A hire company supplies film crews with flying cameras. It needs a heavy-lift multirotor drone that carries a cinema camera on a steadied mount. The camera must turn without limit while no leg or propeller enters a level shot. Crews travel by van, work in dry but dusty weather, and must be able to change a damaged arm on set.

The camera weighs 3.8 kg with its zoom. It has two 1/4-20 threads, 55 mm apart, in its base and two in its top; the faces are 153 mm apart. The company's battery packs must be used: 22.2 V, 16 Ah, 190 × 78 × 66 mm, 2 kg each.

The maker is a small metalworking shop. It cannot mould or machine carbon composite, and it assembles by hand in small batches.

| Need | Target or limit |
|---|---|
| Yearly volume | 60 |
| Payload, steadied mount and camera together | 7 kg |
| Take-off mass | under 25 kg, for the licence class |
| Hover with payload | 0.18 h at 3.3 kW |
| Space with propellers turning | 1.9 m across |
| Van space, packed | 1.1 × 0.6 m, 1.05 m high |
| Clear view from the front of a level lens | to 25° above level, all round |
| Camera aim | endless pan; straight down to 50° up |
| Horizon | level while the aircraft leans 30° |
| Ground clearance under the camera mount | 80 mm |
| Loads | 2 g in flight and on landing |
| One motor stopped | still holds height, to land |
| Cost without camera and packs | €12,000 |

## Design

## What the numbers ask

I estimate 20.5 kg at take-off, but work the landing at 22.5 kg, since metal and wiring tend to grow. At 20.5 kg, hover needs 201 N, and a 2 g pull-up 402 N. I rate each arm for 200 N at its rotor axis. The payload pulls with 140 N at 2 g.

Hover for 0.18 h at 3.3 kW takes 594 Wh. One pack holds 355 Wh, so two are needed. In parallel they would give 149 A in hover; in series, at 44.4 V, 74 A. Series wins, as the same wire heats a quarter as much.

## Eight rotors inside 1.9 m

| Layout | Result |
|---|---|
| Four large rotors | one stopped motor brings it down |
| Eight 22 inch rotors in a ring | over 2.0 m across, even with tips touching |
| Four arms, a rotor above and below each | 1.66 m across |

I take the third and accept the loss where one rotor works in another's wake. The motors stand 550 mm from the centre. The ideal hover power over four 0.245 m² discs is 1.84 kW, so 3.3 kW allows an overall efficiency of 56%.

Each motor takes 412 W at about 3,900 rpm, at most 1.0 N m, against 1.2 rated and 2.6 peak. A pair gives up to 146 N, so four give 2.9 times the weight. If one motor stops, its partner needs about twice its hover torque: above rated, below peak, enough to land.

## Lifting the propellers out of the shot

With straight arms, the lower tips would show 26° above level from the front of the lens. That leaves almost no margin on 25°. A 62 mm step in each arm raises this to about 30°, where the antennas on the raised legs also appear. The step limits the propeller: 22 inches clears it by about 30 mm, and 24 inches would halve that.

The step turns on a 45 mm radius, too tight to bend a 42 mm deep profile. Mitred welds would soften the alloy and need straightening. I choose a hollow A356 investment casting, 28 × 42 mm with a 1.6 mm wall. At the outer hub clamp it carries 200 N × 431 mm = 86 N m. With a section modulus of about 1.9 cm³, that is 45 MPa.

## Arms that come off with their wires

Fixed arms would make the packed aircraft about 0.85 m across where the van allows 0.6 m. A folding hinge would keep the wires whole, but its pin must hold the arm without play, and a crew could not swap the arm quickly.

So the outer arm slides over an inner spigot 45 mm long, which carries 200 N × 235 mm = 47 N m. A slit sleeve, closed by a cam lever, removes the play. A key stops an inverted arm before its contacts meet, and a safety screw backs up the lever. Power and signals connect as the arm goes on. Both speed controllers sit in the arm, and a rail takes their heat to its roof.

## Legs that leave the picture

Fixed legs would stand in the shot. Each leg therefore swings 85°, from 20° above level to a wide stance. The skid sits 645 mm from the pivot; a leg 70 mm shorter would leave only about 25 mm under the cage at full roll, where 80 mm is asked. A servo would need a lock for landing; an M6 × 1 screw locks itself.

- **Landing:** half of 22.5 kg at 2 g is 221 N. At 273 mm from the pivot it makes 60 N m; I use 61. The screw sees 61 N m × cos²47° / 16 mm = 1.8 kN, or 88 MPa in its thread. The trunnion's fork sees about 310 MPa at the root of its slot, where 7075 yields at about 500. A collar on the screw lands on its housing, so neither ball bearing nor gears take this.
- **Lifting:** a 0.4 kg leg, with its mass centre about 0.4 m out, asks 1.6 N m, or 100 N at the screw. With grease, 100 N × 2.7 mm × 0.21 gives 57 N mm; the gear motor is rated at 80.
- **Time:** 29.7 mm of travel at 300 rpm takes 6 s.

## Endless pan without a slip ring

A slip ring would feed the camera mount from the aircraft, but it adds cost and a wearing contact. The cost aim decides: the mount's battery and controller ride below the pan joint, so no wire crosses it.

Pan, roll and tilt use the same direct-drive motor, 0.55 N m rated and 1.5 peak, with no reducer. Balance keeps them small. If the centre of mass is 5 mm off, the 4.8 kg cage and camera ask 0.24 N m in tilt, and the 5.7 kg on the roll axis 0.28. Pan carries 6.9 kg; at 30° of lean the same error asks 0.17 N m. Slots and sliding tubes set the balance.

The drives run in pairs of 6903 bearings. A third bearing behind the roll drive shares the yoke's overhang. I estimate 1.3 kN on the worst 6903 at 2 g, against a static rating of 2.6 kN.

The mount hangs on eight rubber dampers on a 62 mm radius. At 30° of lean, 34 N acts sideways about 0.28 m below them. The worst damper then carries about 50 N, and about 100 N if 2 g comes with the lean. A 40 Shore mount, rated 90 N, would fall short, so I take 55 Shore, rated 130 N. A cam collar, backed by a safety screw, releases the whole mount.

## Materials at 60 aircraft a year

| Family | Material | Process and what it asks |
|---|---|---|
| Loaded plates | 7075 | laser-cut; flat, tapped where screws end in them |
| Panels, hatches, battery deck | phenolic laminate | routed; cheap and insulating |
| Stepped booms | A356 | investment cast round a soluble core |
| Outer and stub booms | 6063 | sawn from one eight-sided profile, 66 m a year |
| Clamps, retract frames, drive housings | 6061 | milled or turned |
| Yoke, fork clamps, trunnions, shafts | 7075 | milled or turned |
| Plain tubes | carbon fibre | bought to length, never drilled |
| Plug and socket holders, hoods | PA12 | powder-printed; no mould to pay for |
| Lead screws; nuts and bushes | stainless 303; phosphor bronze | turned; screw and nut slide in grease |

Motors, propellers, controllers, radios, packs, bearings and dampers are bought.

## Wires, assembly and service

Both packs enter the rear of the hub through keyed plugs. A power board joins them, feeds the arms and drives the legs. Arm wires run inside the booms; retract and camera-mount leads run outside, tied to the tubes. No fuse lies in the rotors' main feed. The flight controller's 5 V supply is fused, though, and losing it would stop all eight; the fuse stays, to protect the thin wires. Safety against this one fault is missed. Before release, a second, separately fused 5 V supply must back it up, joined so that a short in one cannot drain the other. Receiver, satellite unit and lamp draw through the flight controller, so each also needs its own current limit, or a short in its lead would cut both. The circuit for all this, and its room on the power board, have to be worked out.

The power board and booms go on the lower hub plate, and the arm feeds are soldered through its hatch. The top plate, outer arms and legs follow, then avionics, battery deck, dampers and rails. The camera mount is clamped on next and balanced with the camera in it; packs and propellers come last. The upper hatch gives access to plugs and fuses, though the battery deck must first come off.

## Check against the brief

| Target | Verdict |
|---|---|
| 60 a year | suits the processes; output to be tested |
| 7 kg payload | about 6.9 kg; to be weighed |
| Under 25 kg | estimated 20.5 kg, perhaps 22.5; to be weighed |
| 0.18 h at 3.3 kW | to be tested; uses 84% of the charge |
| 1.9 m across | met, 1.66 m; the legs, when raised, reach 1.74 m |
| Van space | the aircraft fits with the outer arms off and the legs down, about 1.01 × 0.53 m, 0.98 m high; room for the four arms and their propellers in the same space isn't shown and has to be laid out |
| View to 25° | met with the aircraft level, about 30°; a lean of more than about 4° toward the shot brings the tips under 25°, so the hire company must still say how much lean the view has to allow |
| Camera aim | met: endless pan, 90° down, 60° up |
| Level at 30° lean | met for a level lens: roll turns 45° each way, tilt at least 60° |
| 80 mm clearance | met however the camera turns: 153 mm with the cage level, 132 mm looking straight down, about 88 mm at full roll |
| 2 g | to be tested; if 30° of lean came with it, the worst damper would see about 100 N of its 130 N rating; whether rubber this stiff still steadies the picture is to be tested |
| One motor stopped | to be tested in flight |
| Arm change on set | missed for the stepped boom, met only for the outer arm, with one lever and one screw, to be timed; a damaged stepped boom has soldered feeds and needs the workshop, so plugs at the power board must replace the solder before release; their room in the hub has to be worked out, and this change timed too, since battery deck and upper hatch still come off first |
| Camera and packs | met in size; the packs need the keyed plugs fitted |
| €12,000 | not costed; served by no slip ring, printed plastic parts and routed laminate |

Hover time is the weakest point. At 22.5 kg, 3.3 kW would require 64% efficiency, which is optimistic; if weighing confirms that mass, metal must come out or 24 inch propellers go on before release. At full roll the cage passes the pan drive by only 2 to 3 mm by my estimate, so padded stops end the travel there. Whether squeezed pads and tolerances use up that gap has to be worked out; if they do, the stop posts must move to end the roll sooner. The retracts are unsealed and need cleaning and fresh grease after dusty work. Motors and hub are unsealed too, so running in dust is to be tested. The model doesn't have what is still to be worked out before release: it has soldered arm feeds and a single 5 V supply, and lacks the separate current limits for receiver, satellite unit and lamp.

design.py (build123d, millimetres) builds the pieces and their assembly, and ends with product, the parts list, where each made piece names the folder of its shop programs. Its other words: bodies: what moves as one, the first standing still; joins: how the copies of a body hold; joints: a tree, each at 0 in the pose drawn; stops: copies that meet at the end of a range; loops: pins that close a linkage; couples: gears, screws, belts and cables; order: each copy with the way it comes from, and how far; show: about six seconds of the product at work; yearly: how many are made in a year; spec: the ratings, loads, sizes and flows of such a product; drives: what moves each axis; tools: tool points with their payload; balances: it walks, flies, swims or balances; harnesses: wires and cables with their ends, holds and runs, cut to length. Part 1 of 4:

FILE: design.py
"""Heavy-lift X8 cinema drone with screw retracts and a three-axis camera gimbal."""
import functools
import math
from collections import defaultdict

from build123d import *


def sin(degrees):
    return math.sin(math.radians(degrees))


def cos(degrees):
    return math.cos(math.radians(degrees))


def tan(degrees):
    return math.tan(math.radians(degrees))


def ring_of(radius, count, first=0):
    return [(radius * cos(first + 360 * k / count), radius * sin(first + 360 * k / count)) for k in range(count)]


def swung(x, y, angle):
    return x * cos(angle) - y * sin(angle), x * sin(angle) + y * cos(angle)


BOTH = (1, -1)

# Stock, holes and fits
PLATE, THIN_PLATE = 3, 2
M2, M2_5, M3, M4, M6 = 2, 2.5, 3, 4, 6
M2_FREE, M2_5_FREE, M3_FREE, M4_FREE = 2.2, 2.7, 3.2, 4.3
M3_PRINTED, M3_SINK, M3_BORE = 3.4, 6.8, 6
BOND = 0.1  # glue line, and the play of a piece that is pushed on
SLIP = 0.02  # off a shaft that goes in by hand
TUBE_PLAY, PROFILE_PLAY = 0.3, 0.4  # of a plug in a drawn tube's bore, and of a collar on an extrusion
PRESS = 0.02  # off a bore that grips a pin or an outer ring
JOURNAL = 0.01  # m5, on a shaft under an inner ring
STRETCH = 0.03  # of a rubber cap on its tube
SPLIT = 0.5  # gap left between clamp halves
SLIT = 2.5
CORNER = 2.2  # milled inside corners
EDGE, LEAD_IN = 0.4, 0.5
TUBE_WALL = 1  # round tubes are drawn or ground to h9 outside
CARBON_DENSITY = 0.00155  # grams a cubic millimetre

# Booms: width, height and corner facet
BOOM = (28, 42, 7)
BOOM_BORE, CRANK_BORE = (25, 39, 6), (24.8, 38.8, 6.1)
BOOM_MOUTH, MOUTH_CORNER = (25.4, 39.4, 6.1), 5.2  # the outer boom's bore, milled to size over the spigot
ARM_ANGLES, LEG_ANGLES = (315, 45, 135, 225), (0, 180)
MOTOR_R = 550
BOOM_START, BOOM_JOINT, BOOM_END, STUB_END = 64, 315, 524, 195
CRANK_FOOT, CRANK_RISE, CRANK_BEND = 204, 62, 45  # it climbs at 45 degrees
CLAMP_W, CLAMP_T, CLAMP_BOLT, CLAMP_RELIEF, SIGHT_HOLE, SIGHT_Z = 42, 8, 17.5, 0.7, 2, 17

# Hub; heights count from its middle
HUB_R, HUB_GAP = 125, 48
HUB_IN, HUB_OUT = HUB_GAP / 2, HUB_GAP / 2 + PLATE
ROOT_CLAMPS, LOCATOR_R = (70, 119), 95
LOCATORS = [swung(LOCATOR_R, 0, a) for a in ARM_ANGLES + LEG_ANGLES]  # a screw stands in a hole of each boom and fixes its radius
ROOT_BOLTS = [swung(r, s * CLAMP_BOLT, a) for a in ARM_ANGLES + LEG_ANGLES for r in ROOT_CLAMPS for s in BOTH]
PANEL_W, POST, POST_X, PANEL_SCREW_Z = 96, 7, 44, 14
POST_Y = HUB_R - THIN_PLATE - POST / 2
PANEL_POSTS = [(s * POST_X, t * POST_Y) for s in BOTH for t in BOTH]
GROMMET_D, GROMMET_BORE, LOW_GROMMET_Y, TOP_GROMMET_Y = 26, 22, -88, -81
HATCH_R, COVER_R, HATCH_BAR, COVER_HOLE, COVER_SCREWS = 56, 65, 14, 8, ring_of(60.5, 4, 45)
COVER_OUT = HUB_OUT + THIN_PLATE
BOARD_R, BOARD_T, BOARD_LIFT = 58, 2, 4
BOARD_HOLES = [(50, 0), (-50, 0), (0, -52), (0, 13)]
ARM_PAD_R, ARM_WIRE_HOLE, PACK_PAD_X, PACK_PAD_Y, PACK_PAD_GAP, PACK_WIRE_HOLE = 40, 3.6, 14, 50, 5.5, 5.6
VOLTS, ARM_AMPS, PHASE_AMPS = 44.4, 19, 21  # an arm in hover, and a motor at its rated torque
SOCKET_X, SOCKET_Z, SOCKET_W, SOCKET_H, SOCKET_L, SOCKET_SCREW = 20, 5, 32, 16, 15, 13
PLUG_L, PLUG_PIN, PLUG_PITCH, PLUG_NOSE = 22, 8, 13, (28, 12, 12)

# Battery deck, mast and avionics
PACK, PACK_X, PACK_END, PAD_T = (78, 190, 66), 111, (66, 48, 17), 2
DECK_LIFT, DECK_POST_D, DECK_RIM, BRIDGE_W = 27, 7, 3, 84
DECK_POSTS = [(x, y) for x, y in ROOT_BOLTS if abs(x) > 90]
DECK_TOP = HUB_OUT + DECK_LIFT + PLATE
STRAP_W, STRAP_T, STRAP_Y = 20, 1.2, 56
MAST_Y, MAST_D, MAST_L, MAST_SEAT = 30, 4, 205, 12
MAST_FOOT_D, MAST_FOOT_H, MAST_SCREW, MAST_HEAD_D, MAST_HEAD_H = 28, 16, 10, 34, 15
PUCK_D, PUCK_H = 66, 12
AUTOPILOT, RECEIVER, DATA_LINK, LAMP = (54, 40, 15), (30, 22, 16), (68, 48, 18), (33, 9, 28)
RECEIVER_AT, DATA_LINK_Y, LINK_SOCKET_X, LAMP_AT, LAMP_BOOT, MAST_TIES = (28, -104), -18, -14, (3, 5), 15, (228, 184, 100)
AUTOPILOT_SOCKETS = {"board": (0, 4.2, 15), "puck": (-17, 10.8, 6), "lamp": (-4, 10.8, 4), "receiver": (17, 10.8, 3)}  # x, z and pins

# Coupler
SLEEVE, SLEEVE_BORE, SLEEVE_CORNER, SLEEVE_LEAD = (32, 46, 8.2), (28.5, 42.5, 7.1), 3.2, 0.8
SLEEVE_FROM, SLEEVE_TO, SLEEVE_CUT, SAW_CUT = -23, 28, -4, 0.6  # from the boom joint
WINDOW_X, WINDOW = -2, (26, 9)
LUG_X, LUG_L, LUG_W, LUG_DROP, PINCH_Z = 8, 14, 10, 31, -27
LOCK_R, LOCK_THROW, LOCK_PIN, LOCK_H, LOCK_L, LOCK_FLOOR = 4.5, 0.5, 5, 7, 19, 2  # the cam lever; its floor is that of the stud's slot
LOCK_WASHER, LOCK_STUD, LOCK_OPEN = (7, 3.2, 0.5), 24, 187
THUMB_D, THUMB_L, THUMB_KNURL, THUMB_TAP = 9, 11, 4.5, 8
SPIGOT, SPIGOT_ROOT = (25.34, 39.34, 6.08), (24.4, 38.4, 6)  # in the outer boom, and bonded in the crank
SPIGOT_BORE, SPIGOT_LEAD = (19.6, 30, 6.2), 1.5  # width, height and corner radius; the nose's chamfer
SPIGOT_SCREW_X, ARM_KEY_X, ARM_KEY, ARM_KEYWAY, ARM_KEY_ROOM = -14, 22, (3, 8), (3.4, 26), 5
SPIGOT_IN, SPIGOT_OUT, SAFETY_X = 29, 45, 20
CONNECTOR, CONNECTOR_PIN, CONNECTOR_POLES = (14, 10, 24), 8, (5, 6)
ESC, ESC_X, ESC_LEAD_Y, WEB_T = (60, 10, 24), -104, 5, 2  # from the motor axis
HEAT_RAIL, HEAT_GROOVE, HEAT_SCREWS = (60, 12, 7), 2, (ESC_X - 18, ESC_X + 18)
HEAT_RAIL_Z = BOOM_BORE[1] / 2 - HEAT_RAIL[2]
WEB_FROM = BOOM_JOINT + SPIGOT_OUT + 4 - MOTOR_R

# Twin motor mount, from the motor axis
TIP_CLAMP_X, TIP_COLLAR, TIP_COLLAR_L = -63, (38, 48, 7), 16
SIDE_SCREW_X, SIDE_SCREW_Z = -35, 8
SPINE_T, SPINE_Y, WING_SCREW_Z = 4, BOOM_BORE[0] / 2 - BOND, 4  # to its outer face
BRACKET_T, BRACKET_BEND, BRACKET_Y, BRACKET_KNEE = 2, 2, SPINE_Y + 1, 9  # to the middle of the sheet
BRACKET_W, BRACKET_FROM, BRACKET_TO, BRACKET_ROOT, BRACKET_BAR = 20, -44, 20, 26, 16
BRACKET_SLOT = (4.5, 12)
FOOT_Y, FOOT_TO, FOOT_X, NOSE_X = 31, 35, 5, 15
FOOT_SCREWS = [(s * FOOT_X, t * FOOT_Y) for s in BOTH for t in BOTH]
MOTOR_PLATE_FROM, MOTOR_PLATE_TO, PLATE_EYE, PLATE_EYE_X = -69, 22, 22, -45
MOTOR_D, MOTOR_H, MOTOR_SHAFT = 68, 42, 8
MOTOR_SCREWS = ring_of(17.5, 4, 45)  # four M4 on a 35 mm circle
MOTOR_BEARINGS, MOTOR_LEAD = (4, 28), (-13, 4)
PROP_R, PROP_PITCH, PROP_HUB, PROP_PILOT, PROP_SCREW = 279.4, 188, 6, 4, 6  # 22 x 7.4 inch, two M3 at 12 mm
PROP_CHORDS = [(11, 15, 5), (32, 24, 4.6), (70, 44, 4.4), (110, 48, 4), (170, 40, 3), (230, 28, 2.2), (265, 18, 1.6), (PROP_R, 7, 1)]  # radius, chord, thickness
CAP_D, CAP_T = 26, 3

# Retract: x across its frame, z up the lead screw
RETRACT_X, RETRACT_Z, LEAN = 202, -104, 20
FRAME_IN, FRAME_T, FRAME_W, FRAME_GAP, FRAME_FOOT = 11.5, 9, 36, 24, -16.5
PIVOT_X, PIVOT_D, BUSH_D, BUSH_BORE = FRAME_IN + FRAME_T / 2, 5, 8, 5.05
HANGER_PIN_Z, HANGER_SHOULDER = -29, -21.5
LEG_SWING = 85  # lowered, legs and antennas stand 14 outside the gimbal's whole sweep
FORK_ANGLE, FORK_L, FORK_GAP = 38, 30, 12.6
FORK_ROOT, FORK_TAPER, FORK_TIP, FORK_WINDOW = 8, 18, 6, 23
NUT_LOW, NUT_HIGH = -PIVOT_X * tan(FORK_ANGLE), PIVOT_X * tan(LEG_SWING - FORK_ANGLE)
NUT_D, NUT_L, NUT_PIN, NUT_SPAN, FORK_SLOT = 11, 12, 5.92, 30.6, 6
GUIDE_W, NUT_FLATS, NUT_SHOULDERS = 4, 3.9, FRAME_GAP - 0.4
CHEEK_TOP, CHEEK_SCREWS, CHEEK_SCREW_Y, CHEEK_RECESS, GREASE_HOLE = 26, (-10, 22), 15, 1.5, 3.5
FORK_RELIEF, GUIDE_DEPTH, KEY_HOLE = 6, 3.5, 3.5
THRUST, THRUST_Z, THRUST_LIP = (6, 15, 5), 30, 12.5  # bearing 696
LANDING_WEB, LANDING_BORE, LANDING_D, LANDING_GAP, LANDING_TOP = 2, 8.2, 12, 0.1, 1.6  # the screw's collar and the seat that it lands on
BLOCK_Z, BLOCK_H, BLOCK_WALL, BLOCK_SCREW_Y = THRUST_Z + THRUST[2] + LANDING_WEB, 9, 2, 14
SCREW_PITCH, SCREW_END, SCREW_SHOULDER, SCREW_HEAD_D, SCREW_HEAD_L = 1, -16, 7.6, 9, 6.5
SET_SCREW_Z, SET_SCREW_L, GEAR_FLAT = 3.7, 3, 1.5
GEAR_MOTOR_D, GEAR_MOTOR_L, GEAR_SHAFT, GEAR_SCREW, GEAR_PILOT, GEAR_SOCKET = 20, 38, 4, 7.5, 7, 6
HORN_TO, HORN_T, HORN_W, HORN_TOP, HORN_SCREWS = 72, 11, 20, 54, (28, 37)
TRUNNION_W, TRUNNION_R = FRAME_GAP - 0.2, 9

# Leg, from its pivot
TUBE_D, LEG_L, STRUT_FROM, STRUT_TO = 25, 645, 18, 622  # long enough for 88 under the cage at full roll
COLLAR_D, COLLAR_L, LEG_PLUG_L = 31, 24, 30
TUBE_CLAMP_W, TUBE_CLAMP_H, TUBE_CLAMP_T, TUBE_BOLT = 40, 31, 7, 16.5
SKID_D, SKID_L, SKID_CAP_D, SKID_CAP_L, SKID_EYE_WALL = 20, 480, 23, 22, 1.5
TEE_CLAMPS, SKID_EYE_Y, SKID_BOLT_X = (-30, -58), 24, -16  # from the skid
STALK_X, STALK_L, STALK_W, STALK_FACE, STALK_ARM, STALK_BOLT_X, SWIVEL_D = (392, 402), 80, 22, 15, 7.5, 7, 25
PADDLE, PADDLE_SWINGS, PADDLE_TURNS, TONGUE_T = (20, 8, 70), (5, 1), (100, 0), 8
LEG_TIES = (70, 160, 285)

# Rails and isolator
RAIL_D, RAIL_L, RAIL_X, RAIL_Z = 12, 430, 88, -53
RAIL_EYE_R, RAIL_EAR, RAIL_PINCH, RAIL_CLAMP_W, RAIL_SCREW = 9.5, 6, 12.5, 25, 8
HANGER_Y, TRAY_BLOCK_Y, TRAY_POCKET = 36, 48, 5
TRAY, TRAY_BULGE, TRAY_TOP = (202, 128), 70, -99
TRAY_HOLE = 42  # a driver's way to the quick release's screws
DAMPER_D, DAMPER_H, DAMPERS = 15, 15, ring_of(62, 8)  # the worst one carries 52 N at a lean of 30 degrees
DISC_POST_D, DISC_POST_L, DISC_POSTS = 6, 39, ring_of(49, 8)
UPPER_DISC_R, LOWER_DISC_R = 70, 59
LOWER_DISC_Z = TRAY_TOP + DAMPER_H - DISC_POST_L - PLATE
RELEASE_D, RELEASE_SCREWS, RELEASE_NECK, RELEASE_CUP_D = 32, ring_of(16, 4, 45), 36, 54
RELEASE_SHOULDER, RELEASE_L, RELEASE_CATCH, RELEASE_COLLAR_H, RELEASE_PINCH, RELEASE_EAR = 9, 32, 25, 9, 25, 10.5
RELEASE_COLLAR_R = RELEASE_NECK / 2 + 3
RELEASE_BORE, RELEASE_KEY, RELEASE_KEY_X, CUP_BOSS_D = 15, (4, 20), -11.5, 32
CAM_R, CAM_THROW, CAM_PAST, CAM_OPEN, CAM_PIN, CAM_SLOT, CAM_WASHER = 6, 0.8, 12, 184, 6, 3.4, (9, 3.2, 0.8)
CAM_PIVOT, CAM_SLOT_FLOOR = (RELEASE_EAR + CAM_WASHER[2] + CAM_R + CAM_THROW * cos(CAM_PAST), RELEASE_PINCH), RELEASE_PINCH - 2
LOCK_PIVOT = LOCK_WASHER[2] + LOCK_R + LOCK_THROW * cos(CAM_PAST)  # from the coupler's lug

# Gimbal drive: z from its back face to its output, x along its tube
DRIVE_D, DRIVE_L, DRIVE_COVER, DRIVE_NOSE, DRIVE_NOSE_D = 62, TUBE_CLAMP_H, 6, 37, 36
COVER_BOSS_D, COVER_STEP, COVER_WALL = 48, 3, 7.5
DRIVE_SCREW_R, DRIVE_CLAMPS, DRIVE_TUBE_FROM, DRIVE_TIE_X = 27.5, (48, 82), 38, 65
DRIVE_SCREWS, PLATE_SCREWS = [swung(DRIVE_SCREW_R, 0, a) for a in (30, 150, 210, 330)], ring_of(20.5, 4, 45)
RIB_PITCH, RIB_GAP = 3, 1.5
DRIVE_RIBS, PAN_RIBS = (DRIVE_D, 60, 14, 5), (70, DRIVE_D, 9, 6)  # tip and root diameter, the first groove, and how many
DRIVE_FLANK, DRIVE_SIDE, DRIVE_END = 26, TUBE_CLAMP_W / 2 + 0.5, DRIVE_CLAMPS[1] + 5
DRIVE_EAR, PAN_EAR = [(-20, 8), (-28, 17), (-23, 25)], [(-26, 8), (-39, 23), (-31, 32)]  # from the bay between two ears, round the tip
DRIVE_EAR_HOLE, PAN_EAR_HOLE = (-22, 19), (-32, 24.5)
SIDE_EAR = [(-16, 27), (2, 41), (-2, 47), (9, 56), (DRIVE_TUBE_FROM, DRIVE_SIDE)]  # on the pan drive's lower plate, above the cage's sweep
BEARING, DRIVE_BEARINGS, BEARING_LIP, WAVE_ROOM = (17, 30, 7), (2, 28.5), 27, 1  # 6903, C0 2.6 kN; the roll axis asks 1.3 at 2 g
STATOR_D, STATOR_BORE, STATOR_Z, STATOR_L, SHAFT_WAIST, ROTOR_L = 50, 30, 9, 19, 19, 18
SHAFT_FROM, SHAFT_TO, SHAFT_END, SHAFT_SCREW, MAGNET = 0, 47, 15, 4.5, (6, 2.5)
MAGNET_NOSE = 8.5  # it stands between the tips of the encoder's screws, in line with the plate's eye
ENCODER, ENCODER_CORNER, ENCODER_SCREW, ENCODER_LIFT, ENCODER_EYE = (19, 20.4, 1.6), 6.2, 7.5, 1, 9.5
LEAD_X, LEAD_HOLE, LEAD_WAY = 19.5, 6, 9
HOOD_D, HOOD_BORE, HOOD_ROOM, HOOD_STEP, HOOD_NECK, HOOD_H, HOOD_SCREW = 25, 22, 7, 9, 21, 16, 17.5
GUARD_W, GUARD_TO, GUARD_POST_D, GUARD_POSTS = 22, 49, 5, [(40, 7), (40, -7)]
TAIL_CAP_D, TAIL_CAP_H, TAIL_SHOULDER = 27, 10, 8
TAIL_JOURNAL, TAIL_FIT, TAIL_LIP = THRUST[0] + JOURNAL / 2, THRUST[1] - PRESS / 2, 9.5  # k5 and K7 on a 696
# A finger meets a padded post just beyond each end of roll and tilt, before cage or lens reach the pan drive
ROLL_RANGE, TILT_RANGE, OVERRUN = (-45, 45), (-60, 90), 1.5
STOP_POST, STOP_PAD, FINGER_W, FINGER_TO = (6, M2_5_FREE, 10), (10, 6, 8), 20, 29
STOP_LEAD = OVERRUN + math.degrees(math.asin((FINGER_W + STOP_PAD[0]) / 2 / DRIVE_SCREW_R))
STOP_POSTS = {axis: [swung(DRIVE_SCREW_R, 0, STOP_LEAD - low), swung(DRIVE_SCREW_R, 0, -STOP_LEAD - high)]
              for axis, (low, high) in (("roll", ROLL_RANGE), ("tilt", TILT_RANGE))}
STOP_HOLES = STOP_POSTS["roll"] + STOP_POSTS["tilt"]

# Gimbal: x across the camera, y to the rear
PAN_ANGLE, PAN_Z, GIMBAL_REACH, GIMBAL_DROP = -39.5, -214, 180, 201
TILT_Z = PAN_Z + DRIVE_L / 2 - GIMBAL_DROP
ELBOW_T, ELBOW_L, SOCKET_FLOOR, ELBOW_BOLT = 29, 52, 16, 34
CRADLE_FROM, CRADLE_TO, CRADLE_DECK, CRADLE_BOLTS, CRADLE_PINCH = 95, 125, 19, (102, 118), -19.5
BAY_H, BAY_POST_D = DRIVE_L + 2 * THIN_PLATE, 5  # the battery's cage straddles the pan drive's plates
GIMBAL_PACK, GIMBAL_PACK_AT, BAY_PAD_L = (38, 78, BAY_H - 0.4), (41.8, 96, -BAY_H / 2), 32
BAY_POSTS, BAY_SLEEVE_D = [(40, 34), (47, 54), (64, 63), (64, 123)], 6  # the last three fence the battery, and are sleeved
BAY_ROOT, BAY_IN, BAY_OUT, BAY_REAR, BAY_RIM = 12, 25, 68, GIMBAL_PACK_AT[1] + GIMBAL_PACK[1] / 2, 4.5
BAND_X, BAND_CORD, BAND_NECK = 44, 2.5, 7  # a rubber band from hook to hook holds the battery in
CONTROLLER, CONTROLLER_Y = (48, 60, 22), 122
CONTROLLER_SOCKETS = {"pan": (-8, 7, -1, "Micro-Fit 2x4"), "roll": (-10, 15, 1, "Micro-Fit 2x4"), "tilt": (10, 6, 1, "Micro-Fit 2x4"),
                      "sensor": (-14, 6, 1, "JST GH 4"), "pack": (12, 15, 1, "XT30")}  # x, z, end and plug
PLUG_ROOM = {"Micro-Fit 2x4": (13.1, 7.1, 6), "XT30": (10.4, 5.4, 6), **{f"JST GH {n}": (1.25 * n + 1.5, 4.4, 3) for n in (3, 4, 6, 15)}}  # width, height, depth
CAGE_X, CAGE_Y = -18, -37
CAGE_HALF, CAGE_PAIR, CAGE_TUBE, CAGE_FOOT, CAGE_TOP, CROSS_LOW, CROSS_HIGH = 122, 14, 16, -142, 104, -108, 95
CAGE_EYE_R, CAGE_SLIT, CORNER_H, CORNER_PLUG, PIVOT_H, PIVOT_FLOOR, PIVOT_FACE = 10.5, 4.5, 18, 14, 20, 9, 12
LEVER_L, LEVER_T, CORNER_GROOVE = 26, 5, (2, 0.5)
FORK_RIGHT, FORK_LEFT = CAGE_HALF + PIVOT_FLOOR + SHAFT_TO - DRIVE_L / 2, -153
FORK_HALF, FORK_END, FORK_CLAMPS, FORK_CLAMP_T = (FORK_RIGHT - FORK_LEFT) / 2, 199, (160, 194), 8  # from the tilt axis
FORK_RING, FORK_PINCH, FORK_EAR, FORK_EAR_T = TUBE_D / 2 + 2, 17.5, 21, 6.5  # from the tube
FORK_BOLTS, FORK_LUG = (20.5, 27), (31, 7)  # the lug that lies on the yoke
YOKE_T, YOKE_BAR, YOKE_PAD, YOKE_MIDDLE = 10, 6.5, 9, 36
YOKE_FRONT, YOKE_BACK, YOKE_BOLT_X, YOKE_SLOT = 153, 167, 13, 10
YOKE_BOLT_Y = (YOKE_FRONT + YOKE_BACK) / 2
YOKE_STRUT_X, YOKE_STRUT, YOKE_WAIST = 73, (5, 8), (171, 201)  # its section, and the stretch that has it
YOKE_NODE = (97, 212)  # where strut, brace and chord meet: its outer end and its front
ROLL_SHAFT_TO, ROLL_SEAT, ROLL_HUB_WALL, FINGER_T = 58, 20, 4, 8
ROLL_BACK = GIMBAL_REACH + DRIVE_L / 2 - CAGE_Y
ROLL_END, TAIL_Y = ROLL_BACK - ROLL_SHAFT_TO, ROLL_BACK + THIN_PLATE + TAIL_CAP_H
TAIL_EYE, TAIL_EYE_T, TAIL_W, TAIL_BOLT_X = 22, 6.5, 28, 9
YOKE_REAR = TAIL_Y + TAIL_EYE_T
TAIL_BOLT_Y = YOKE_REAR + YOKE_PAD / 2
ROLL_X = -CAGE_X - (FORK_RIGHT + FORK_LEFT) / 2  # the roll axis, from the middle of the yoke
BALANCE_SLOTS = [(d + 0.5, ROLL_X + s * x, y) for d, x, y in ((M4, YOKE_BOLT_X, YOKE_BOLT_Y), (M3, TAIL_BOLT_X, TAIL_BOLT_Y)) for s in BOTH]
ROLL_HUB_W, ROLL_HUB_H, HUB_WALL, HUB_SEAT = 40, 26, 5, 11
IDLER, IDLER_LIP, IDLER_WAIST = (15, 24, 5), 21, 17.5  # 6802
IDLER_JOURNAL, IDLER_FIT = IDLER[0] + JOURNAL / 2, IDLER[1] - PRESS / 2  # k5 and K7, which leave the thin rings their clearance
LINER = (3.18, 2.4, 38)
IDLER_L, IDLER_BORE, IDLER_COLLAR = 36, 3.3, PIVOT_FACE - PIVOT_FLOOR + 0.5
SADDLE_L, SADDLE_TOP, SADDLE_SCREWS, SADDLE_STRAP = 46, 19, (-16, 0, 16), 11
DOVETAIL_Z, DOVETAIL_W, DOVETAIL_ANGLE, DOVETAIL_PLAY, CAMERA_PLATE_TOP = 12, 22, 60, 0.5, 25
CAMERA_PLATE_FROM, CAMERA_PLATE_TO, CAMERA_SCREWS, CAMERA_SLOT = -62, 76, (0, 55), 14
PLATE_NECK, PLATE_RECESS, PLATE_RECESS_Y, PLATE_HOLE, PLATE_HOLE_X = SADDLE_TOP + 0.5, (18, 3, 1), -47, 2.5, 7.5
CAMERA_STOP_Y = 38  # a screw head before and behind each saddle leaves the plate 10 each way
GIB_T, GIB_L, GIB_SEAT = 5, 24, 2.5
CAMERA_X, CAMERA_W, CAMERA_FRONT, CAMERA_BACK, CAMERA_ROOF = 12.5, 88, -21, 116, 58
CAMERA_BASE, CAMERA_TOP = CROSS_LOW + CAMERA_PLATE_TOP, CROSS_HIGH - CAMERA_PLATE_TOP
CAMERA_KEY, CAMERA_KEYS = 12, [(CAMERA_W / 2 + 26, CAMERA_FRONT + 2, z) for z in (38, -21)]
TRIPOD_D, TRIPOD_PITCH = 6.35, 1.27  # 1/4-20 UNC, ISO 1222
LENS_Z, LENS_MOUNT, LENS_L, LENS_D = 26, 16, 126, 86
BAYONET = [(50, 0), (50, -3), (54, -3), (54, -5), (0, -5)]  # EF lens mount
SENSOR, SENSOR_Z = (10, 36, 24), -70
SENSOR_X = (CAGE_TUBE + SENSOR[0]) / 2 - CAGE_HALF
CAMERA_REAR, CAMERA_SHELF = CAMERA_BACK - 40, -20  # the body's back, and the underside of its battery module
VIDEO_LINK, VIDEO_LINK_Y = (72, 18, 26), 88
CAMERA_SOCKETS, CAMERA_SOCKET_Z = {"BNC": (12, 14.2, 8), "push-pull 4": (-12, 12.2, 10)}, -66  # x, bore and depth

FOOT = (Align.CENTER, Align.CENTER, Align.MIN)
X, Y, Z = Vector(1, 0, 0), Vector(0, 1, 0), Vector(0, 0, 1)
CUT = Mode.SUBTRACT


# ---------------------------------------------------------------- features

def octagon(w, h, facet):
    half = [(w / 2 - facet, -h / 2), (w / 2, facet - h / 2), (w / 2, h / 2 - facet), (w / 2 - facet, h / 2)]
    return half + [(-u, -v) for u, v in half]


def mirrored(half):
    """A whole outline from its right half."""
    return half + [(-u, v) for u, v in reversed(half)]


def outline(points, mode=Mode.ADD):
    turning = sum(a[0] * b[1] - a[1] * b[0] for a, b in zip(points, points[1:] + points[:1]))
    Polygon(*(points if turning > 0 else points[::-1]), align=None, mode=mode)


def panel(u0, u1, v0, v1, radius=0, mode=Mode.ADD):
    with Locations(((u0 + u1) / 2, (v0 + v1) / 2)):
        if radius:
            RectangleRounded(abs(u1 - u0), abs(v1 - v0), radius, mode=mode)
        else:
            Rectangle(abs(u1 - u0), abs(v1 - v0), mode=mode)


def circles(d, spots, mode=CUT):
    with Locations(*spots):
        Circle(d / 2, mode=mode)


def blend(sketch, radius, spots):
    """Rounds the sketch's corner that lies nearest to each spot."""
    fillet([sketch.vertices().sort_by_distance((*spot, 0))[0] for spot in spots], radius)


def block(x0, x1, y0, y1, z0, z1, mode=Mode.ADD):
    with Locations(((x0 + x1) / 2, (y0 + y1) / 2, (z0 + z1) / 2)):
        Box(abs(x1 - x0), abs(y1 - y0), abs(z1 - z0), mode=mode)


def boss(d, length, spots, along=Z, mode=Mode.ADD):
    with Locations(*[Plane(spot, z_dir=along) for spot in spots]):
        Cylinder(d / 2, length, align=FOOT, mode=mode)


def drill(d, depth, spots, along=-Z, mouth=0):
    """Flat-ended holes from the spots inward; mouth is the diameter of a 90 degree countersink or lead-in."""
    boss(d, depth, spots, along, CUT)
    if mouth:
        with Locations(*[Plane(spot, z_dir=along) for spot in spots]):
            Cone(mouth / 2, d / 2, (mouth - d) / 2, align=FOOT, mode=CUT)


def lead_in(d, spots, along):
    drill(d, LEAD_IN, spots, along, d + 2 * LEAD_IN)


def plug(tube_d, length, spots, along):
    r = tube_d / 2 - TUBE_WALL - TUBE_PLAY / 2
    boss(2 * r, length - LEAD_IN, spots, along)
    with Locations(*[Plane(spot, z_dir=along).offset(length - LEAD_IN) for spot in spots]):
        Cone(r, r - LEAD_IN, LEAD_IN, align=FOOT)


def level(spots, z):
    return [(x, y, z) for x, y in spots]


def turn(profile, mode=Mode.ADD):
    """Revolves a closed profile of (diameter, z) about z."""
    with BuildSketch(Plane.XZ) as section:
        outline([(d / 2, z) for d, z in profile])
    revolve(section.sketch, Axis.Z, mode=mode)


def sleeve(d, bore, length):
    with BuildPart() as part:
        Cylinder(d / 2, length, align=FOOT)
        if bore:
            drill(bore, length, [(0, 0, length)])
    return part.part


def tube(d, length):
    return sleeve(d, d - 2 * TUBE_WALL, length)


def boom_section(outer, inner, x, corner=0):
    with BuildSketch(Plane.YZ.offset(x)) as section:
        outline(octagon(*outer))
        add(eight_sided(inner, corner), mode=CUT)
    return section.sketch


def eight_sided(size, corner=0):
    with BuildSketch() as shape:
        outline(octagon(*size))
        if corner:
            fillet(shape.vertices(), corner)
    return shape.sketch


def case(size, radius):
    with BuildPart() as part:
        Box(*size, align=FOOT)
        fillet(part.edges().filter_by(Axis.Z), radius)
    return part.part


def tapped_post(d, length, depth, thread=M3):
    with BuildPart() as part:
        Cylinder(d / 2, length, align=FOOT)
        drill(thread, depth, [(0, 0, length)])
        drill(thread, depth, [(0, 0, 0)], Z)
    return part.part


# ---------------------------------------------------------------- hub

def hub_octagon(r, mode=Mode.ADD):
    RegularPolygon(r, 8, major_radius=False, rotation=22.5, mode=mode)


def hub_plate(holes, grommet_y, bars=()):
    with BuildPart() as part:
        with BuildSketch() as shape:
            hub_octagon(HUB_R)
            hub_octagon(HATCH_R, CUT)
            for bar in bars:
                panel(*bar)
            fillet(shape.vertices(), 6)
            circles(M3_FREE, ROOT_BOLTS + PANEL_POSTS + holes)
            circles(M3, COVER_SCREWS)
            circles(GROMMET_D, [(0, grommet_y)])
        extrude(amount=PLATE)
    return part.part


def rail_screws(y):
    return [(s * RAIL_X + u * RAIL_SCREW, t * y) for s in BOTH for t in BOTH for u in BOTH]


def make_bottom_plate():
    """Two bars across its hatch carry the power board; between them an iron reaches every wire pad."""
    half = HATCH_BAR / 2
    bars = [(-COVER_R, COVER_R, -half, half), (-half, half, -COVER_R, BOARD_HOLES[-1][1] + half)]
    with BuildPart() as part:
        add(hub_plate(BOARD_HOLES + rail_screws(HANGER_Y), LOW_GROMMET_Y, bars))
        drill(M4, PLATE, level(LOCATORS, PLATE))
    return part.part


def make_hub_cover():
    """Closes a hatch, and parts the radio or the autopilot from the wiring. With the upper one off, a hand reaches plugs and fuses."""
    with BuildPart() as part:
        with BuildSketch() as shape:
            hub_octagon(COVER_R)
            fillet(shape.vertices(), 6)
            circles(COVER_HOLE, BOARD_HOLES)
            circles(M3_FREE, COVER_SCREWS)
        extrude(amount=THIN_PLATE)
    return part.part


def make_top_plate():
    with BuildPart() as part:
        add(hub_plate([], TOP_GROMMET_Y))
        with BuildSketch():  # vents for the power board
            with Locations((0, 88)), GridLocations(14, 1, 3, 1):
                SlotOverall(32, 7, rotation=90)
        extrude(amount=PLATE, mode=CUT)
    return part.part


def make_front_panel():
    with BuildPart() as part:
        with BuildSketch():
            RectangleRounded(PANEL_W, HUB_GAP - 0.4, 1)
            circles(M3_FREE, [(s * POST_X, t * PANEL_SCREW_Z) for s in BOTH for t in BOTH])
        extrude(amount=THIN_PLATE)
    return part.part


def make_rear_panel():
    with BuildPart() as part:
        add(make_front_panel())
        with BuildSketch():
            with Locations(*[(s * SOCKET_X, -SOCKET_Z) for s in BOTH]):
                RectangleRounded(SOCKET_W + 0.6, SOCKET_H + 0.6, CORNER)
            circles(M3_FREE, [(s * SOCKET_X, t * SOCKET_SCREW - SOCKET_Z) for s in BOTH for t in BOTH], Mode.ADD)
        extrude(amount=THIN_PLATE, mode=CUT)
    return part.part


def make_panel_post():
    with BuildPart() as part:
        Box(POST, POST, HUB_GAP)
        for s in BOTH:
            drill(M3, 7, [(0, 0, s * HUB_IN)], -s * Z)
            drill(M3, POST, [(0, -POST / 2, s * PANEL_SCREW_Z)], Y)
    return part.part


def boom_seat():
    """The boom's room in a clamp: it bears on the corner facets, and the flats stand clear."""
    with BuildSketch() as seat:
        outline(octagon(*(size + 2 * CLAMP_RELIEF for size in BOOM)))
        fillet(seat.vertices(), CORNER)
    return seat.sketch


def make_boom_clamp():
    with BuildPart() as part:
        with BuildSketch(Plane.YZ):
            panel(-CLAMP_W / 2, CLAMP_W / 2, SPLIT / 2, HUB_IN)
            add(boom_seat(), mode=CUT)
        extrude(amount=CLAMP_T / 2, both=True)
        for s in BOTH:
            drill(M3_FREE, HUB_IN, [(0, s * CLAMP_BOLT, HUB_IN)])
            drill(SIGHT_HOLE, CLAMP_W / 2 - CLAMP_BOLT, [(0, s * CLAMP_W / 2, SIGHT_Z)], -s * Y)
    return part.part


def make_root_clamp():
    """Slit on one side; the bolts through both hub plates draw it shut."""
    with BuildPart() as part:
        with BuildSketch(Plane.YZ):
            Rectangle(CLAMP_W, HUB_GAP)
            add(boom_seat(), mode=CUT)
        extrude(amount=CLAMP_T / 2, both=True)
        chamfer(part.faces().sort_by(Axis.X)[-1].inner_wires()[0].edges(), EDGE)
        block(-CLAMP_T, CLAMP_T, 0, CLAMP_W, -SLIT / 2, SLIT / 2, CUT)
        drill(M3_FREE, HUB_GAP, [(0, s * CLAMP_BOLT, HUB_IN) for s in BOTH])
    return part.part


def make_deck_post():
    return tapped_post(DECK_POST_D, DECK_LIFT, 9)


def make_battery_deck():
    inner, outer, end = PACK_X - PACK[0] / 2, PACK_X + PACK[0] / 2, PACK[1] / 2 + DECK_RIM
    with BuildPart() as part:
        with BuildSketch() as shape:
            Rectangle(2 * PACK_X, BRIDGE_W)
            for s in BOTH:
                panel(s * inner, s * outer, -end, end, 6)
            blend(shape, 3.5, [(s * inner, t * BRIDGE_W / 2) for s in BOTH for t in BOTH])
            with GridLocations(2 * PACK_X, 90, 2, 2):  # lightening
                RectangleRounded(50, 32, 6, mode=CUT)
            with GridLocations(88, 1, 2, 1):
                RectangleRounded(40, 52, 6, mode=CUT)
            circles(M3_FREE, [(s * MAST_SCREW, MAST_Y) for s in BOTH])
        extrude(amount=PLATE)
        drill(M3_FREE, PLATE, level(DECK_POSTS, PLATE), mouth=M3_SINK)
    return part.part


def make_pack_pad():
    return case((PACK[0] - 2, PACK[1] - 2, PAD_T), 5)


def make_autopilot_pad():
    return case((*AUTOPILOT[:2], PAD_T), 3)


def make_mast_foot():
    floor = MAST_FOOT_H - MAST_SEAT
    with BuildPart() as part:
        turn([(0, 0), (MAST_FOOT_D, 0), (MAST_FOOT_D, PLATE), (11, PLATE), (9, MAST_FOOT_H), (MAST_D + BOND, MAST_FOOT_H), (MAST_D + BOND, floor),
              (0, floor)])
        drill(M3_FREE, PLATE, [(s * MAST_SCREW, 0, PLATE) for s in BOTH])
    return part.part


def make_mast():
    return sleeve(MAST_D, 0, MAST_L)


def make_mast_head():
    under = MAST_HEAD_H - PLATE
    with BuildPart() as part:
        turn([(MAST_D + BOND, 0), (8, 0), (16, under), (MAST_HEAD_D, under), (MAST_HEAD_D, MAST_HEAD_H), (0, MAST_HEAD_H), (0, MAST_SEAT),
              (MAST_D + BOND, MAST_SEAT)])
    return part.part


def make_power_board():
    with BuildPart() as part:
        with BuildSketch():
            RegularPolygon(BOARD_R, 8, major_radius=False, rotation=22.5)
            circles(M3_FREE, BOARD_HOLES)
            circles(PACK_WIRE_HOLE, [(s * PACK_PAD_X + t * PACK_PAD_GAP, PACK_PAD_Y) for s in BOTH for t in BOTH])
            circles(ARM_WIRE_HOLE, [swung(ARM_PAD_R, s * CONNECTOR_PIN, angle) for s in BOTH for angle in ARM_ANGLES])
        extrude(amount=BOARD_T)
    return part.part


def make_board_spacer():
    return sleeve(7, M3_FREE, BOARD_LIFT)


# ---------------------------------------------------------------- arms

def crank_path():
    with BuildLine(Plane.XZ) as path:
        FilletPolyline((BOOM_START, 0), (CRANK_FOOT, 0), (CRANK_FOOT + CRANK_RISE, CRANK_RISE), (BOOM_JOINT, CRANK_RISE), radius=CRANK_BEND)
    return path.wire()


def crank_casting():
    with BuildPart() as part:
        sweep(boom_section(BOOM, CRANK_BORE, BOOM_START), crank_path())
    return part.part


def make_crank():
    with BuildPart() as part:
        add(crank_casting())
        drill(M4_FREE, 3, [(LOCATOR_R, 0, -BOOM[1] / 2)], Z)
        drill(M3_FREE, 3, [(BOOM_JOINT + SPIGOT_SCREW_X, 0, CRANK_RISE - BOOM[1] / 2)], Z)
    return part.part


def make_coupler():
    """Bonded on the crank; its slit outer end pinches the outer boom's slotted mouth onto the spigot."""
    with BuildPart() as part:
        extrude(boom_section(SLEEVE, SLEEVE_BORE, SLEEVE_FROM, SLEEVE_CORNER), SLEEVE_TO - SLEEVE_FROM)
        chamfer(part.faces().sort_by(Axis.X)[-1].inner_wires()[0].edges(), SLEEVE_LEAD)
        block(LUG_X - LUG_L / 2, LUG_X + LUG_L / 2, -LUG_W / 2, LUG_W / 2, -LUG_DROP, -SLEEVE[1] / 2)
        with BuildSketch(Plane.XZ), Locations((WINDOW_X, 0)):
            RectangleRounded(*WINDOW, 1.6)
        extrude(amount=SLEEVE[0], both=True, mode=CUT)
        with BuildSketch(), Locations((SLEEVE_TO, 0)):
            SlotCenterToCenter(2 * (SLEEVE_TO - SLEEVE_CUT), SLIT)
        extrude(amount=-LUG_DROP, mode=CUT)
        block(SLEEVE_CUT, SLEEVE_CUT + SAW_CUT, -SLEEVE[0], SLEEVE[0], -LUG_DROP, 0, CUT)
        drill(M3_FREE, LUG_W, [(LUG_X, -LUG_W / 2, PINCH_Z)], Y)
        drill(M3_FREE, 3, [(SAFETY_X, 0, SLEEVE[1] / 2)])
        drill(M3_FREE, 3, [(SPIGOT_SCREW_X, 0, -SLEEVE[1] / 2)], Z)
        drill(ARM_KEY_ROOM, 3, [(ARM_KEY_X, 0, -SLEEVE[1] / 2)], Z)
    return part.part


def make_coupler_spigot():
    """Carries the arm's 47 N m across the joint. Its key stops an upturned arm 15 short of the contacts."""
    with BuildPart() as part:
        extrude(Plane.YZ * eight_sided(SPIGOT, MOUTH_CORNER), SPIGOT_OUT)
        chamfer(part.edges().group_by(Axis.X)[-1], SPIGOT_LEAD)
        extrude(Plane.YZ * eight_sided(SPIGOT_ROOT, MOUTH_CORNER), -SPIGOT_IN)
        chamfer(part.edges().group_by(Axis.X)[0], LEAD_IN)
        with BuildSketch(Plane.YZ):
            RectangleRounded(*SPIGOT_BORE)
        extrude(amount=SPIGOT_OUT, both=True, mode=CUT)
        drill(M3, 6, [(SAFETY_X, 0, SPIGOT[1] / 2)])
        drill(M3, 6, [(SPIGOT_SCREW_X, 0, -SPIGOT[1] / 2)], Z)
        drill(ARM_KEY[0] - PRESS, 6, [(ARM_KEY_X, 0, -SPIGOT[1] / 2)], Z)
    return part.part


def make_thumb_nut():
    with BuildPart() as part:
        turn([(M3, 0), (6, 0), (6, THUMB_L - THUMB_KNURL - 1.5), (THUMB_D, THUMB_L - THUMB_KNURL), (THUMB_D, THUMB_L - EDGE),
              (THUMB_D - 2 * EDGE, THUMB_L),
              (0, THUMB_L), (0, THUMB_TAP), (M3, THUMB_TAP)])
    return part.part


def make_lock_lever():
    """A forked cam with its pin at the origin. It draws the coupler's stud by 1 mm, and shuts past centre with its heel on the lug."""
    heel = -LOCK_PIVOT
    arm = [(-3, 1), (heel, 6), (heel, 9), (heel + 3, LOCK_L), (heel + 5.5, LOCK_L - 0.5), (heel + 4, 9), (3, 1)]
    with BuildPart() as part:
        with BuildSketch() as shape:
            outline(arm)
            blend(shape, 1, arm[3:5])
            blend(shape, 3, [*arm[1:3], arm[5]])
            circles(2 * LOCK_R, [swung(LOCK_THROW, 0, 180 + CAM_PAST)], Mode.ADD)
            blend(shape, CORNER, [(-4, 3)])
            circles(LOCK_PIN, [(0, 0)])
        extrude(amount=LOCK_H / 2, both=True)
        block(-2 * LOCK_R, 2 * LOCK_R, -2 * LOCK_R, LOCK_FLOOR, -CAM_SLOT / 2, CAM_SLOT / 2, CUT)
    return part.part


def cross_tapped_pin(d, length):
    with BuildPart() as part:
        Cylinder(d / 2 - 1.5 * SLIP, length)
        chamfer(part.edges().filter_by(GeomType.CIRCLE), EDGE)
        drill(M3, d, [(d / 2, 0, 0)], -X)
    return part.part


def make_lock_pin():
    return cross_tapped_pin(LOCK_PIN, LOCK_H)


def connector_holder(section):
    with BuildPart() as part:
        with BuildSketch(Plane.YZ):
            add(section)
            Rectangle(CONNECTOR[1] + 0.2, CONNECTOR[2] + 0.2, mode=CUT)
        extrude(amount=CONNECTOR[0])
    return part.part


def make_socket_holder():
    w, h, corner = SPIGOT_BORE
    with BuildSketch() as section:
        RectangleRounded(w - 0.4, h - 0.4, corner - 0.2)
    return connector_holder(section.sketch)


def make_plug_holder():
    w, h, facet = BOOM_BORE
    with BuildPart() as part:
        add(connector_holder(eight_sided((w - 0.4, h - 0.4, facet))))
        for s in BOTH:
            block(4, CONNECTOR[0], -WEB_T / 2 - BOND, WEB_T / 2 + BOND, s * (CONNECTOR[2] / 2 + 2), s * BOOM[1], CUT)
    return part.part


def make_controller_web():
    """Carries both speed controllers, and draws them out of the boom with the motor mount."""
    top, prong, shoulder, tail = BOOM_BORE[1] / 2 - 0.5, CONNECTOR[2] / 2 + 2.2, ESC_X + ESC[0] / 2 + 4, 4.5
    half = [(ESC_X - ESC[0] / 2, prong), (WEB_FROM, prong), (WEB_FROM, top), (shoulder, top), (shoulder + 15, tail), (BRACKET_TO, tail)]
    with BuildPart() as part:
        with BuildSketch(Plane.XZ):
            outline(half + [(x, -z) for x, z in reversed(half)])
            panel(ESC_X - HEAT_RAIL[0] / 2 - 0.2, ESC_X + HEAT_RAIL[0] / 2 + 0.2, HEAT_RAIL_Z + HEAT_GROOVE, top, mode=CUT)
            circles(M3_FREE, [(NOSE_X, 0)])
        extrude(amount=WEB_T / 2, both=True)
    return part.part


def make_heat_rail():
    """Slides in free on the web's edge; two screws then draw it, with thermal paste, against the boom's roof."""
    with BuildPart() as part:
        with Locations((ESC_X, 0, HEAT_RAIL_Z)):
            Box(*HEAT_RAIL, align=FOOT)
            Box(HEAT_RAIL[0], WEB_T + BOND, HEAT_GROOVE, align=FOOT, mode=CUT)
        drill(M3, HEAT_RAIL[2], [(x, 0, BOOM_BORE[1] / 2) for x in HEAT_SCREWS])
    return part.part


def make_outer_boom():
    with BuildPart() as part:
        extrude(boom_section(BOOM, BOOM_BORE, 0), BOOM_END - BOOM_JOINT)
        extrude(Plane.YZ * eight_sided(BOOM_MOUTH, MOUTH_CORNER), SPIGOT_OUT, mode=CUT)
        with BuildSketch():
            SlotOverall(2 * ARM_KEYWAY[1], ARM_KEYWAY[0])
        extrude(amount=-BOOM[1], mode=CUT)
        drill(M3_FREE, 3, [(x, 0, BOOM[1] / 2) for x in (SAFETY_X, *(MOTOR_R + screw - BOOM_JOINT for screw in HEAT_SCREWS))])
        drill(M3_FREE, BOOM[0], [(MOTOR_R + SIDE_SCREW_X - BOOM_JOINT, -BOOM[0] / 2, s * SIDE_SCREW_Z) for s in BOTH], Y)
    return part.part


def make_stub_boom():
    with BuildPart() as part:
        extrude(boom_section(BOOM, BOOM_BORE, 0), STUB_END - BOOM_START)
        drill(M4_FREE, 3, [(LOCATOR_R - BOOM_START, 0, -BOOM[1] / 2)], Z)
    return part.part


def make_tip_collar():
    with BuildPart() as part:
        with BuildSketch(Plane.YZ.offset(BOOM_END - MOTOR_R)) as shape:
            outline(octagon(*TIP_COLLAR))
            outline(octagon(BOOM[0] + PROFILE_PLAY, BOOM[1] + PROFILE_PLAY, BOOM[2] - CLAMP_RELIEF), CUT)
            fillet(shape.face().inner_wires()[0].vertices(), CORNER)
        extrude(amount=-TIP_COLLAR_L)
        drill(M3_FREE, TIP_COLLAR[0], [(SIDE_SCREW_X, -TIP_COLLAR[0] / 2, s * SIDE_SCREW_Z) for s in BOTH], Y)
    return part.part

def make_bracket_spine():
    """The red bar that reaches into the boom; an upper and a lower motor bracket are screwed to its side."""
    with BuildPart() as part:
        with BuildSketch() as shape:
            root = BOOM_END - MOTOR_R + 10
            panel(BRACKET_FROM, root, -BRACKET_ROOT / 2, BRACKET_ROOT / 2)
            panel(BRACKET_FROM, BRACKET_TO, -BRACKET_BAR / 2, BRACKET_BAR / 2)
            fillet(shape.vertices(), 2)
            circles(M3_FREE, [(NOSE_X, 0)])
            circles(M3, [(x, s * z) for x, z in ((SIDE_SCREW_X, SIDE_SCREW_Z), (-FOOT_X, WING_SCREW_Z), (FOOT_X, WING_SCREW_Z)) for s in BOTH])
        extrude(amount=SPINE_T)
    return part.part


def make_motor_bracket():
    foot = HUB_IN - BRACKET_T / 2
    spread = foot - BRACKET_KNEE  # the wings lean at 45 degrees
    with BuildPart() as part:
        with BuildLine(Plane.YZ) as middle:
            FilletPolyline((BRACKET_Y, SPLIT / 2), (BRACKET_Y, BRACKET_KNEE), (BRACKET_Y + spread, foot), (FOOT_TO, foot), radius=BRACKET_BEND + BRACKET_T / 2)
        with BuildSketch(Plane.XY.offset(SPLIT / 2)), Locations((0, BRACKET_Y)):
            Rectangle(BRACKET_W, BRACKET_T)
        sweep(path=middle.wire())
        with BuildSketch(Plane((0, BRACKET_Y + spread / 2, BRACKET_KNEE + spread / 2), X, Y - Z)):
            SlotOverall(BRACKET_SLOT[1], BRACKET_SLOT[0], rotation=90)
        extrude(amount=BRACKET_T, both=True, mode=CUT)
        drill(M3_FREE, BRACKET_T, [(s * FOOT_X, FOOT_Y, HUB_IN) for s in BOTH])
        drill(M3_FREE, BRACKET_T, [(s * FOOT_X, SPINE_Y, WING_SCREW_Z) for s in BOTH], Y)
    return part.part


def make_nose_spacer():
    return sleeve(9, M3_FREE, SPINE_Y - SPINE_T - WEB_T / 2)


def make_motor_plate():
    with BuildPart() as part:
        with BuildSketch() as shape:
            half = [(MOTOR_PLATE_FROM, CLAMP_W / 2 + 1), (-26, CLAMP_W / 2 + 1), (-12, FOOT_TO + 2), (11, FOOT_TO + 2), (MOTOR_PLATE_TO, 14)]
            outline(half + [(x, -y) for x, y in reversed(half)])
            fillet(shape.vertices(), 3)
            panel(MOTOR_LEAD[0] - 9, 8, -7.5, 7.5, 4, CUT)
            circles(PLATE_EYE, [(PLATE_EYE_X, 0)])
            circles(M4_FREE, MOTOR_SCREWS)
            circles(M3_FREE, [(TIP_CLAMP_X, s * CLAMP_BOLT) for s in BOTH])
            circles(M3, FOOT_SCREWS)
        extrude(amount=PLATE)
    return part.part


def make_propeller_cap():
    with BuildPart() as part:
        turn([(PROP_PILOT + BOND, 0), (CAP_D, 0), (CAP_D, CAP_T - 0.8), (CAP_D - 1.6, CAP_T), (PROP_PILOT + BOND, CAP_T)])
        drill(M3_FREE, CAP_T, [(0, s * PROP_SCREW, CAP_T) for s in BOTH])
    return part.part


# ---------------------------------------------------------------- retracts and legs

def hanger_pin(side):
    """Where the outer (1) or inner (-1) plate hangs: the height in the retract's frame, and the radius on the stub boom."""
    z = (HANGER_PIN_Z - RETRACT_Z - side * PIVOT_X * sin(LEAN)) / cos(LEAN)
    return z, RETRACT_X + side * PIVOT_X * cos(LEAN) - z * sin(LEAN)


def make_retract_hanger():
    lug = (FRAME_GAP - BOND) / 2
    with BuildPart() as part:
        with BuildSketch(Plane.YZ) as shape:
            outline(mirrored([(lug, HANGER_PIN_Z - CLAMP_T / 2), (lug, HANGER_SHOULDER), (CLAMP_W / 2, HANGER_SHOULDER), (CLAMP_W / 2, -SPLIT / 2)]))
            blend(shape, CORNER, [(s * lug, HANGER_SHOULDER) for s in BOTH])
            add(boom_seat(), mode=CUT)
        extrude(amount=CLAMP_T / 2, both=True)
        for s in BOTH:
            drill(M3_FREE, -HANGER_SHOULDER, [(0, s * CLAMP_BOLT, 0)])
            drill(M4, 9, [(0, s * lug, HANGER_PIN_Z)], -s * Y)
    return part.part


def make_retract_cap():
    """Its screws stand so near the boom that it is loaded as a strap, in tension."""
    facet = HUB_IN / 2
    with BuildPart() as part:
        with BuildSketch(Plane.YZ):
            outline(mirrored([(CLAMP_W / 2, SPLIT / 2), (CLAMP_W / 2, HUB_IN - facet), (CLAMP_W / 2 - facet, HUB_IN)]))
            add(boom_seat(), mode=CUT)
        extrude(amount=CLAMP_T / 2, both=True)
        drill(M3, 11, [(0, s * CLAMP_BOLT, 0) for s in BOTH], Z)
    return part.part


FRAME_SCREWS = [(s * CHEEK_SCREW_Y, z) for s in BOTH for z in CHEEK_SCREWS] + [(s * BLOCK_SCREW_Y, BLOCK_Z + BLOCK_H / 2) for s in BOTH]


def retract_plate(side):
    pin, face = hanger_pin(side)[0], side * FRAME_T / 2
    with BuildPart() as part:
        with BuildSketch(Plane.YZ):
            panel(-FRAME_W / 2, FRAME_W / 2, FRAME_FOOT, pin + 4, 1)
            panel(-FRAME_GAP / 2, FRAME_GAP / 2, pin - 8, pin + 20, CORNER, CUT)
        extrude(amount=FRAME_T / 2, both=True)
        drill(M3_FREE, FRAME_T, [(face, y, z) for y, z in FRAME_SCREWS], -side * X)
        drill(M4_FREE, FRAME_W, [(0, -FRAME_W / 2, pin)], Y)
    return part.part


def make_retract_inner_plate():
    with BuildPart() as part:
        add(retract_plate(-1))
        with BuildSketch(Plane.YZ):
            panel(-9, 9, CHEEK_TOP + 2, hanger_pin(-1)[0] - 15, 4)
        extrude(amount=FRAME_T, both=True, mode=CUT)
        with BuildSketch(Plane.YZ.offset(FRAME_T / 2)):  # room for the fork's tips
            panel(-FRAME_GAP / 2 - 0.2, FRAME_GAP / 2 + 0.2, FRAME_FOOT - 10, CHEEK_TOP - 2, 4)
        extrude(amount=-FORK_RELIEF, mode=CUT)
    return part.part


def make_retract_outer_plate():
    with BuildPart() as part:
        add(retract_plate(1))
        with BuildSketch(Plane.YZ):
            panel(-FRAME_GAP / 2, FRAME_GAP / 2, FRAME_FOOT - 10, FORK_WINDOW, CORNER)
            panel(-9, 9, HORN_TOP + 1, hanger_pin(1)[0] - 13, 2.5)
        extrude(amount=FRAME_T, both=True, mode=CUT)
        drill(PIVOT_D - PRESS, FRAME_W, [(0, -FRAME_W / 2, 0)], Y)
        drill(M3_FREE, FRAME_T, [(-FRAME_T / 2, 0, z) for z in HORN_SCREWS], X)
        drill(M3_BORE, 3.2, [(-FRAME_T / 2, 0, z) for z in HORN_SCREWS], X)
    return part.part


def make_retract_cheek():
    """Its groove guides the nut and stops it with the leg down; it is open below, so the screw draws the raised leg tight to the horn."""
    with BuildPart() as part:
        block(-FRAME_IN, FRAME_IN, FRAME_GAP / 2, FRAME_W / 2, FRAME_FOOT, CHEEK_TOP)
        block(-FRAME_IN, FRAME_IN, FRAME_W / 2 - CHEEK_RECESS, FRAME_W / 2, 12, 18, CUT)
        with BuildSketch(Plane.XZ.offset(-FRAME_GAP / 2)):
            panel(-GUIDE_W / 2, GUIDE_W / 2, FRAME_FOOT - 10, NUT_HIGH + NUT_PIN / 2, 1.1)
        extrude(amount=-GUIDE_DEPTH, mode=CUT)
        drill(GREASE_HOLE, FRAME_W / 2, [(0, FRAME_W / 2, 2)], -Y)
        for s in BOTH:
            drill(M3, 7, [(s * FRAME_IN, CHEEK_SCREW_Y, z) for z in CHEEK_SCREWS], -s * X)
    return part.part


def make_stop_horn():
    root, under = FRAME_IN + FRAME_T, COLLAR_D / 2
    with BuildPart() as part:
        with BuildSketch(Plane.XZ) as shape:
            outline([(root, under), (HORN_TO, under), (HORN_TO, under + HORN_T), (root + 16, under + HORN_T), (root + 2, HORN_TOP), (root, HORN_TOP)])
            blend(shape, 6, [(root + 16, under + HORN_T)])
        extrude(amount=HORN_W / 2, both=True)
        drill(M3, 8.5, [(root, 0, z) for z in HORN_SCREWS], X)
    return part.part


def make_motor_block():
    with BuildPart() as part:
        Box(2 * FRAME_IN, FRAME_W - 1, BLOCK_H, align=FOOT)
        with BuildSketch():
            SlotOverall(21.5, LANDING_D + 1.5, rotation=90)
        extrude(amount=BLOCK_H - BLOCK_WALL, mode=CUT)
        drill(GEAR_PILOT, BLOCK_H, [(0, 0, BLOCK_H)])
        for s in BOTH:
            drill(M2_5_FREE, BLOCK_H, [(0, s * GEAR_SCREW, BLOCK_H)])
            drill(M3_FREE, BLOCK_H, [(0, s * BLOCK_SCREW_Y, BLOCK_H)])
            drill(M3, 7.5, [(s * FRAME_IN, t * BLOCK_SCREW_Y, BLOCK_H / 2) for t in BOTH], -s * X)
        drill(KEY_HOLE, FRAME_IN, [(FRAME_IN, 0, SET_SCREW_Z)], -X)  # way to the set screw
    return part.part


def make_bearing_cap():
    """The leg's own weight pushes the screw up, through the ball bearing under this web. The ground pulls it down: the bearing
    then slides in its open seat, and the screw's collar lands on the web (1.8 kN at 2 g, 29 MPa)."""
    height = THRUST[2] + LANDING_WEB
    with BuildPart() as part:
        with BuildSketch():
            RectangleRounded(2 * FRAME_IN - 1, FRAME_W - 1, 8)
        extrude(amount=-height)
        drill(THRUST[1], THRUST[2], [(0, 0, -height)], Z, THRUST[1] + 0.6)
        drill(THRUST_LIP, THRUST[2] + 0.3, [(0, 0, -height)], Z)
        drill(LANDING_BORE, height, [(0, 0, 0)])
        drill(M3, height, [(0, s * BLOCK_SCREW_Y, 0) for s in BOTH])
    return part.part


def make_lead_screw():
    end = SCREW_END - BLOCK_Z
    with BuildPart() as part:
        turn([(0, end), (M6 - 1.4, end), (M6, end + 0.7), (M6, -LANDING_WEB), (SCREW_SHOULDER, -LANDING_WEB), (SCREW_SHOULDER, LANDING_GAP),
              (LANDING_D, LANDING_GAP), (LANDING_D, LANDING_TOP), (SCREW_HEAD_D, LANDING_TOP), (SCREW_HEAD_D, SCREW_HEAD_L), (0, SCREW_HEAD_L)])
        drill(GEAR_SHAFT, GEAR_SOCKET, [(0, 0, SCREW_HEAD_L)])
        drill(M3, SCREW_HEAD_D / 2, [(SCREW_HEAD_D / 2, 0, SET_SCREW_Z)], -X)
    return part.part


def make_barrel_nut():
    """The flats on its pins bear in the cheeks' grooves (70 MPa at 2 g). Thread, flats and fork run in MoS2 grease."""
    half = [(0, NUT_SPAN / 2), (NUT_PIN - 2 * EDGE, NUT_SPAN / 2), (NUT_PIN, NUT_SPAN / 2 - EDGE), (NUT_PIN, NUT_L / 2), (NUT_D, NUT_L / 2)]
    with BuildPart() as part:
        turn(half + [(d, -z) for d, z in reversed(half)])
        for s in BOTH:
            for t in BOTH:
                block(-NUT_PIN, NUT_PIN, s * NUT_FLATS / 2, s * NUT_PIN, t * NUT_SHOULDERS / 2, t * NUT_SPAN / 2, CUT)
        drill(M6, NUT_D, [(NUT_D / 2, 0, 0)], -X)
    return part.part
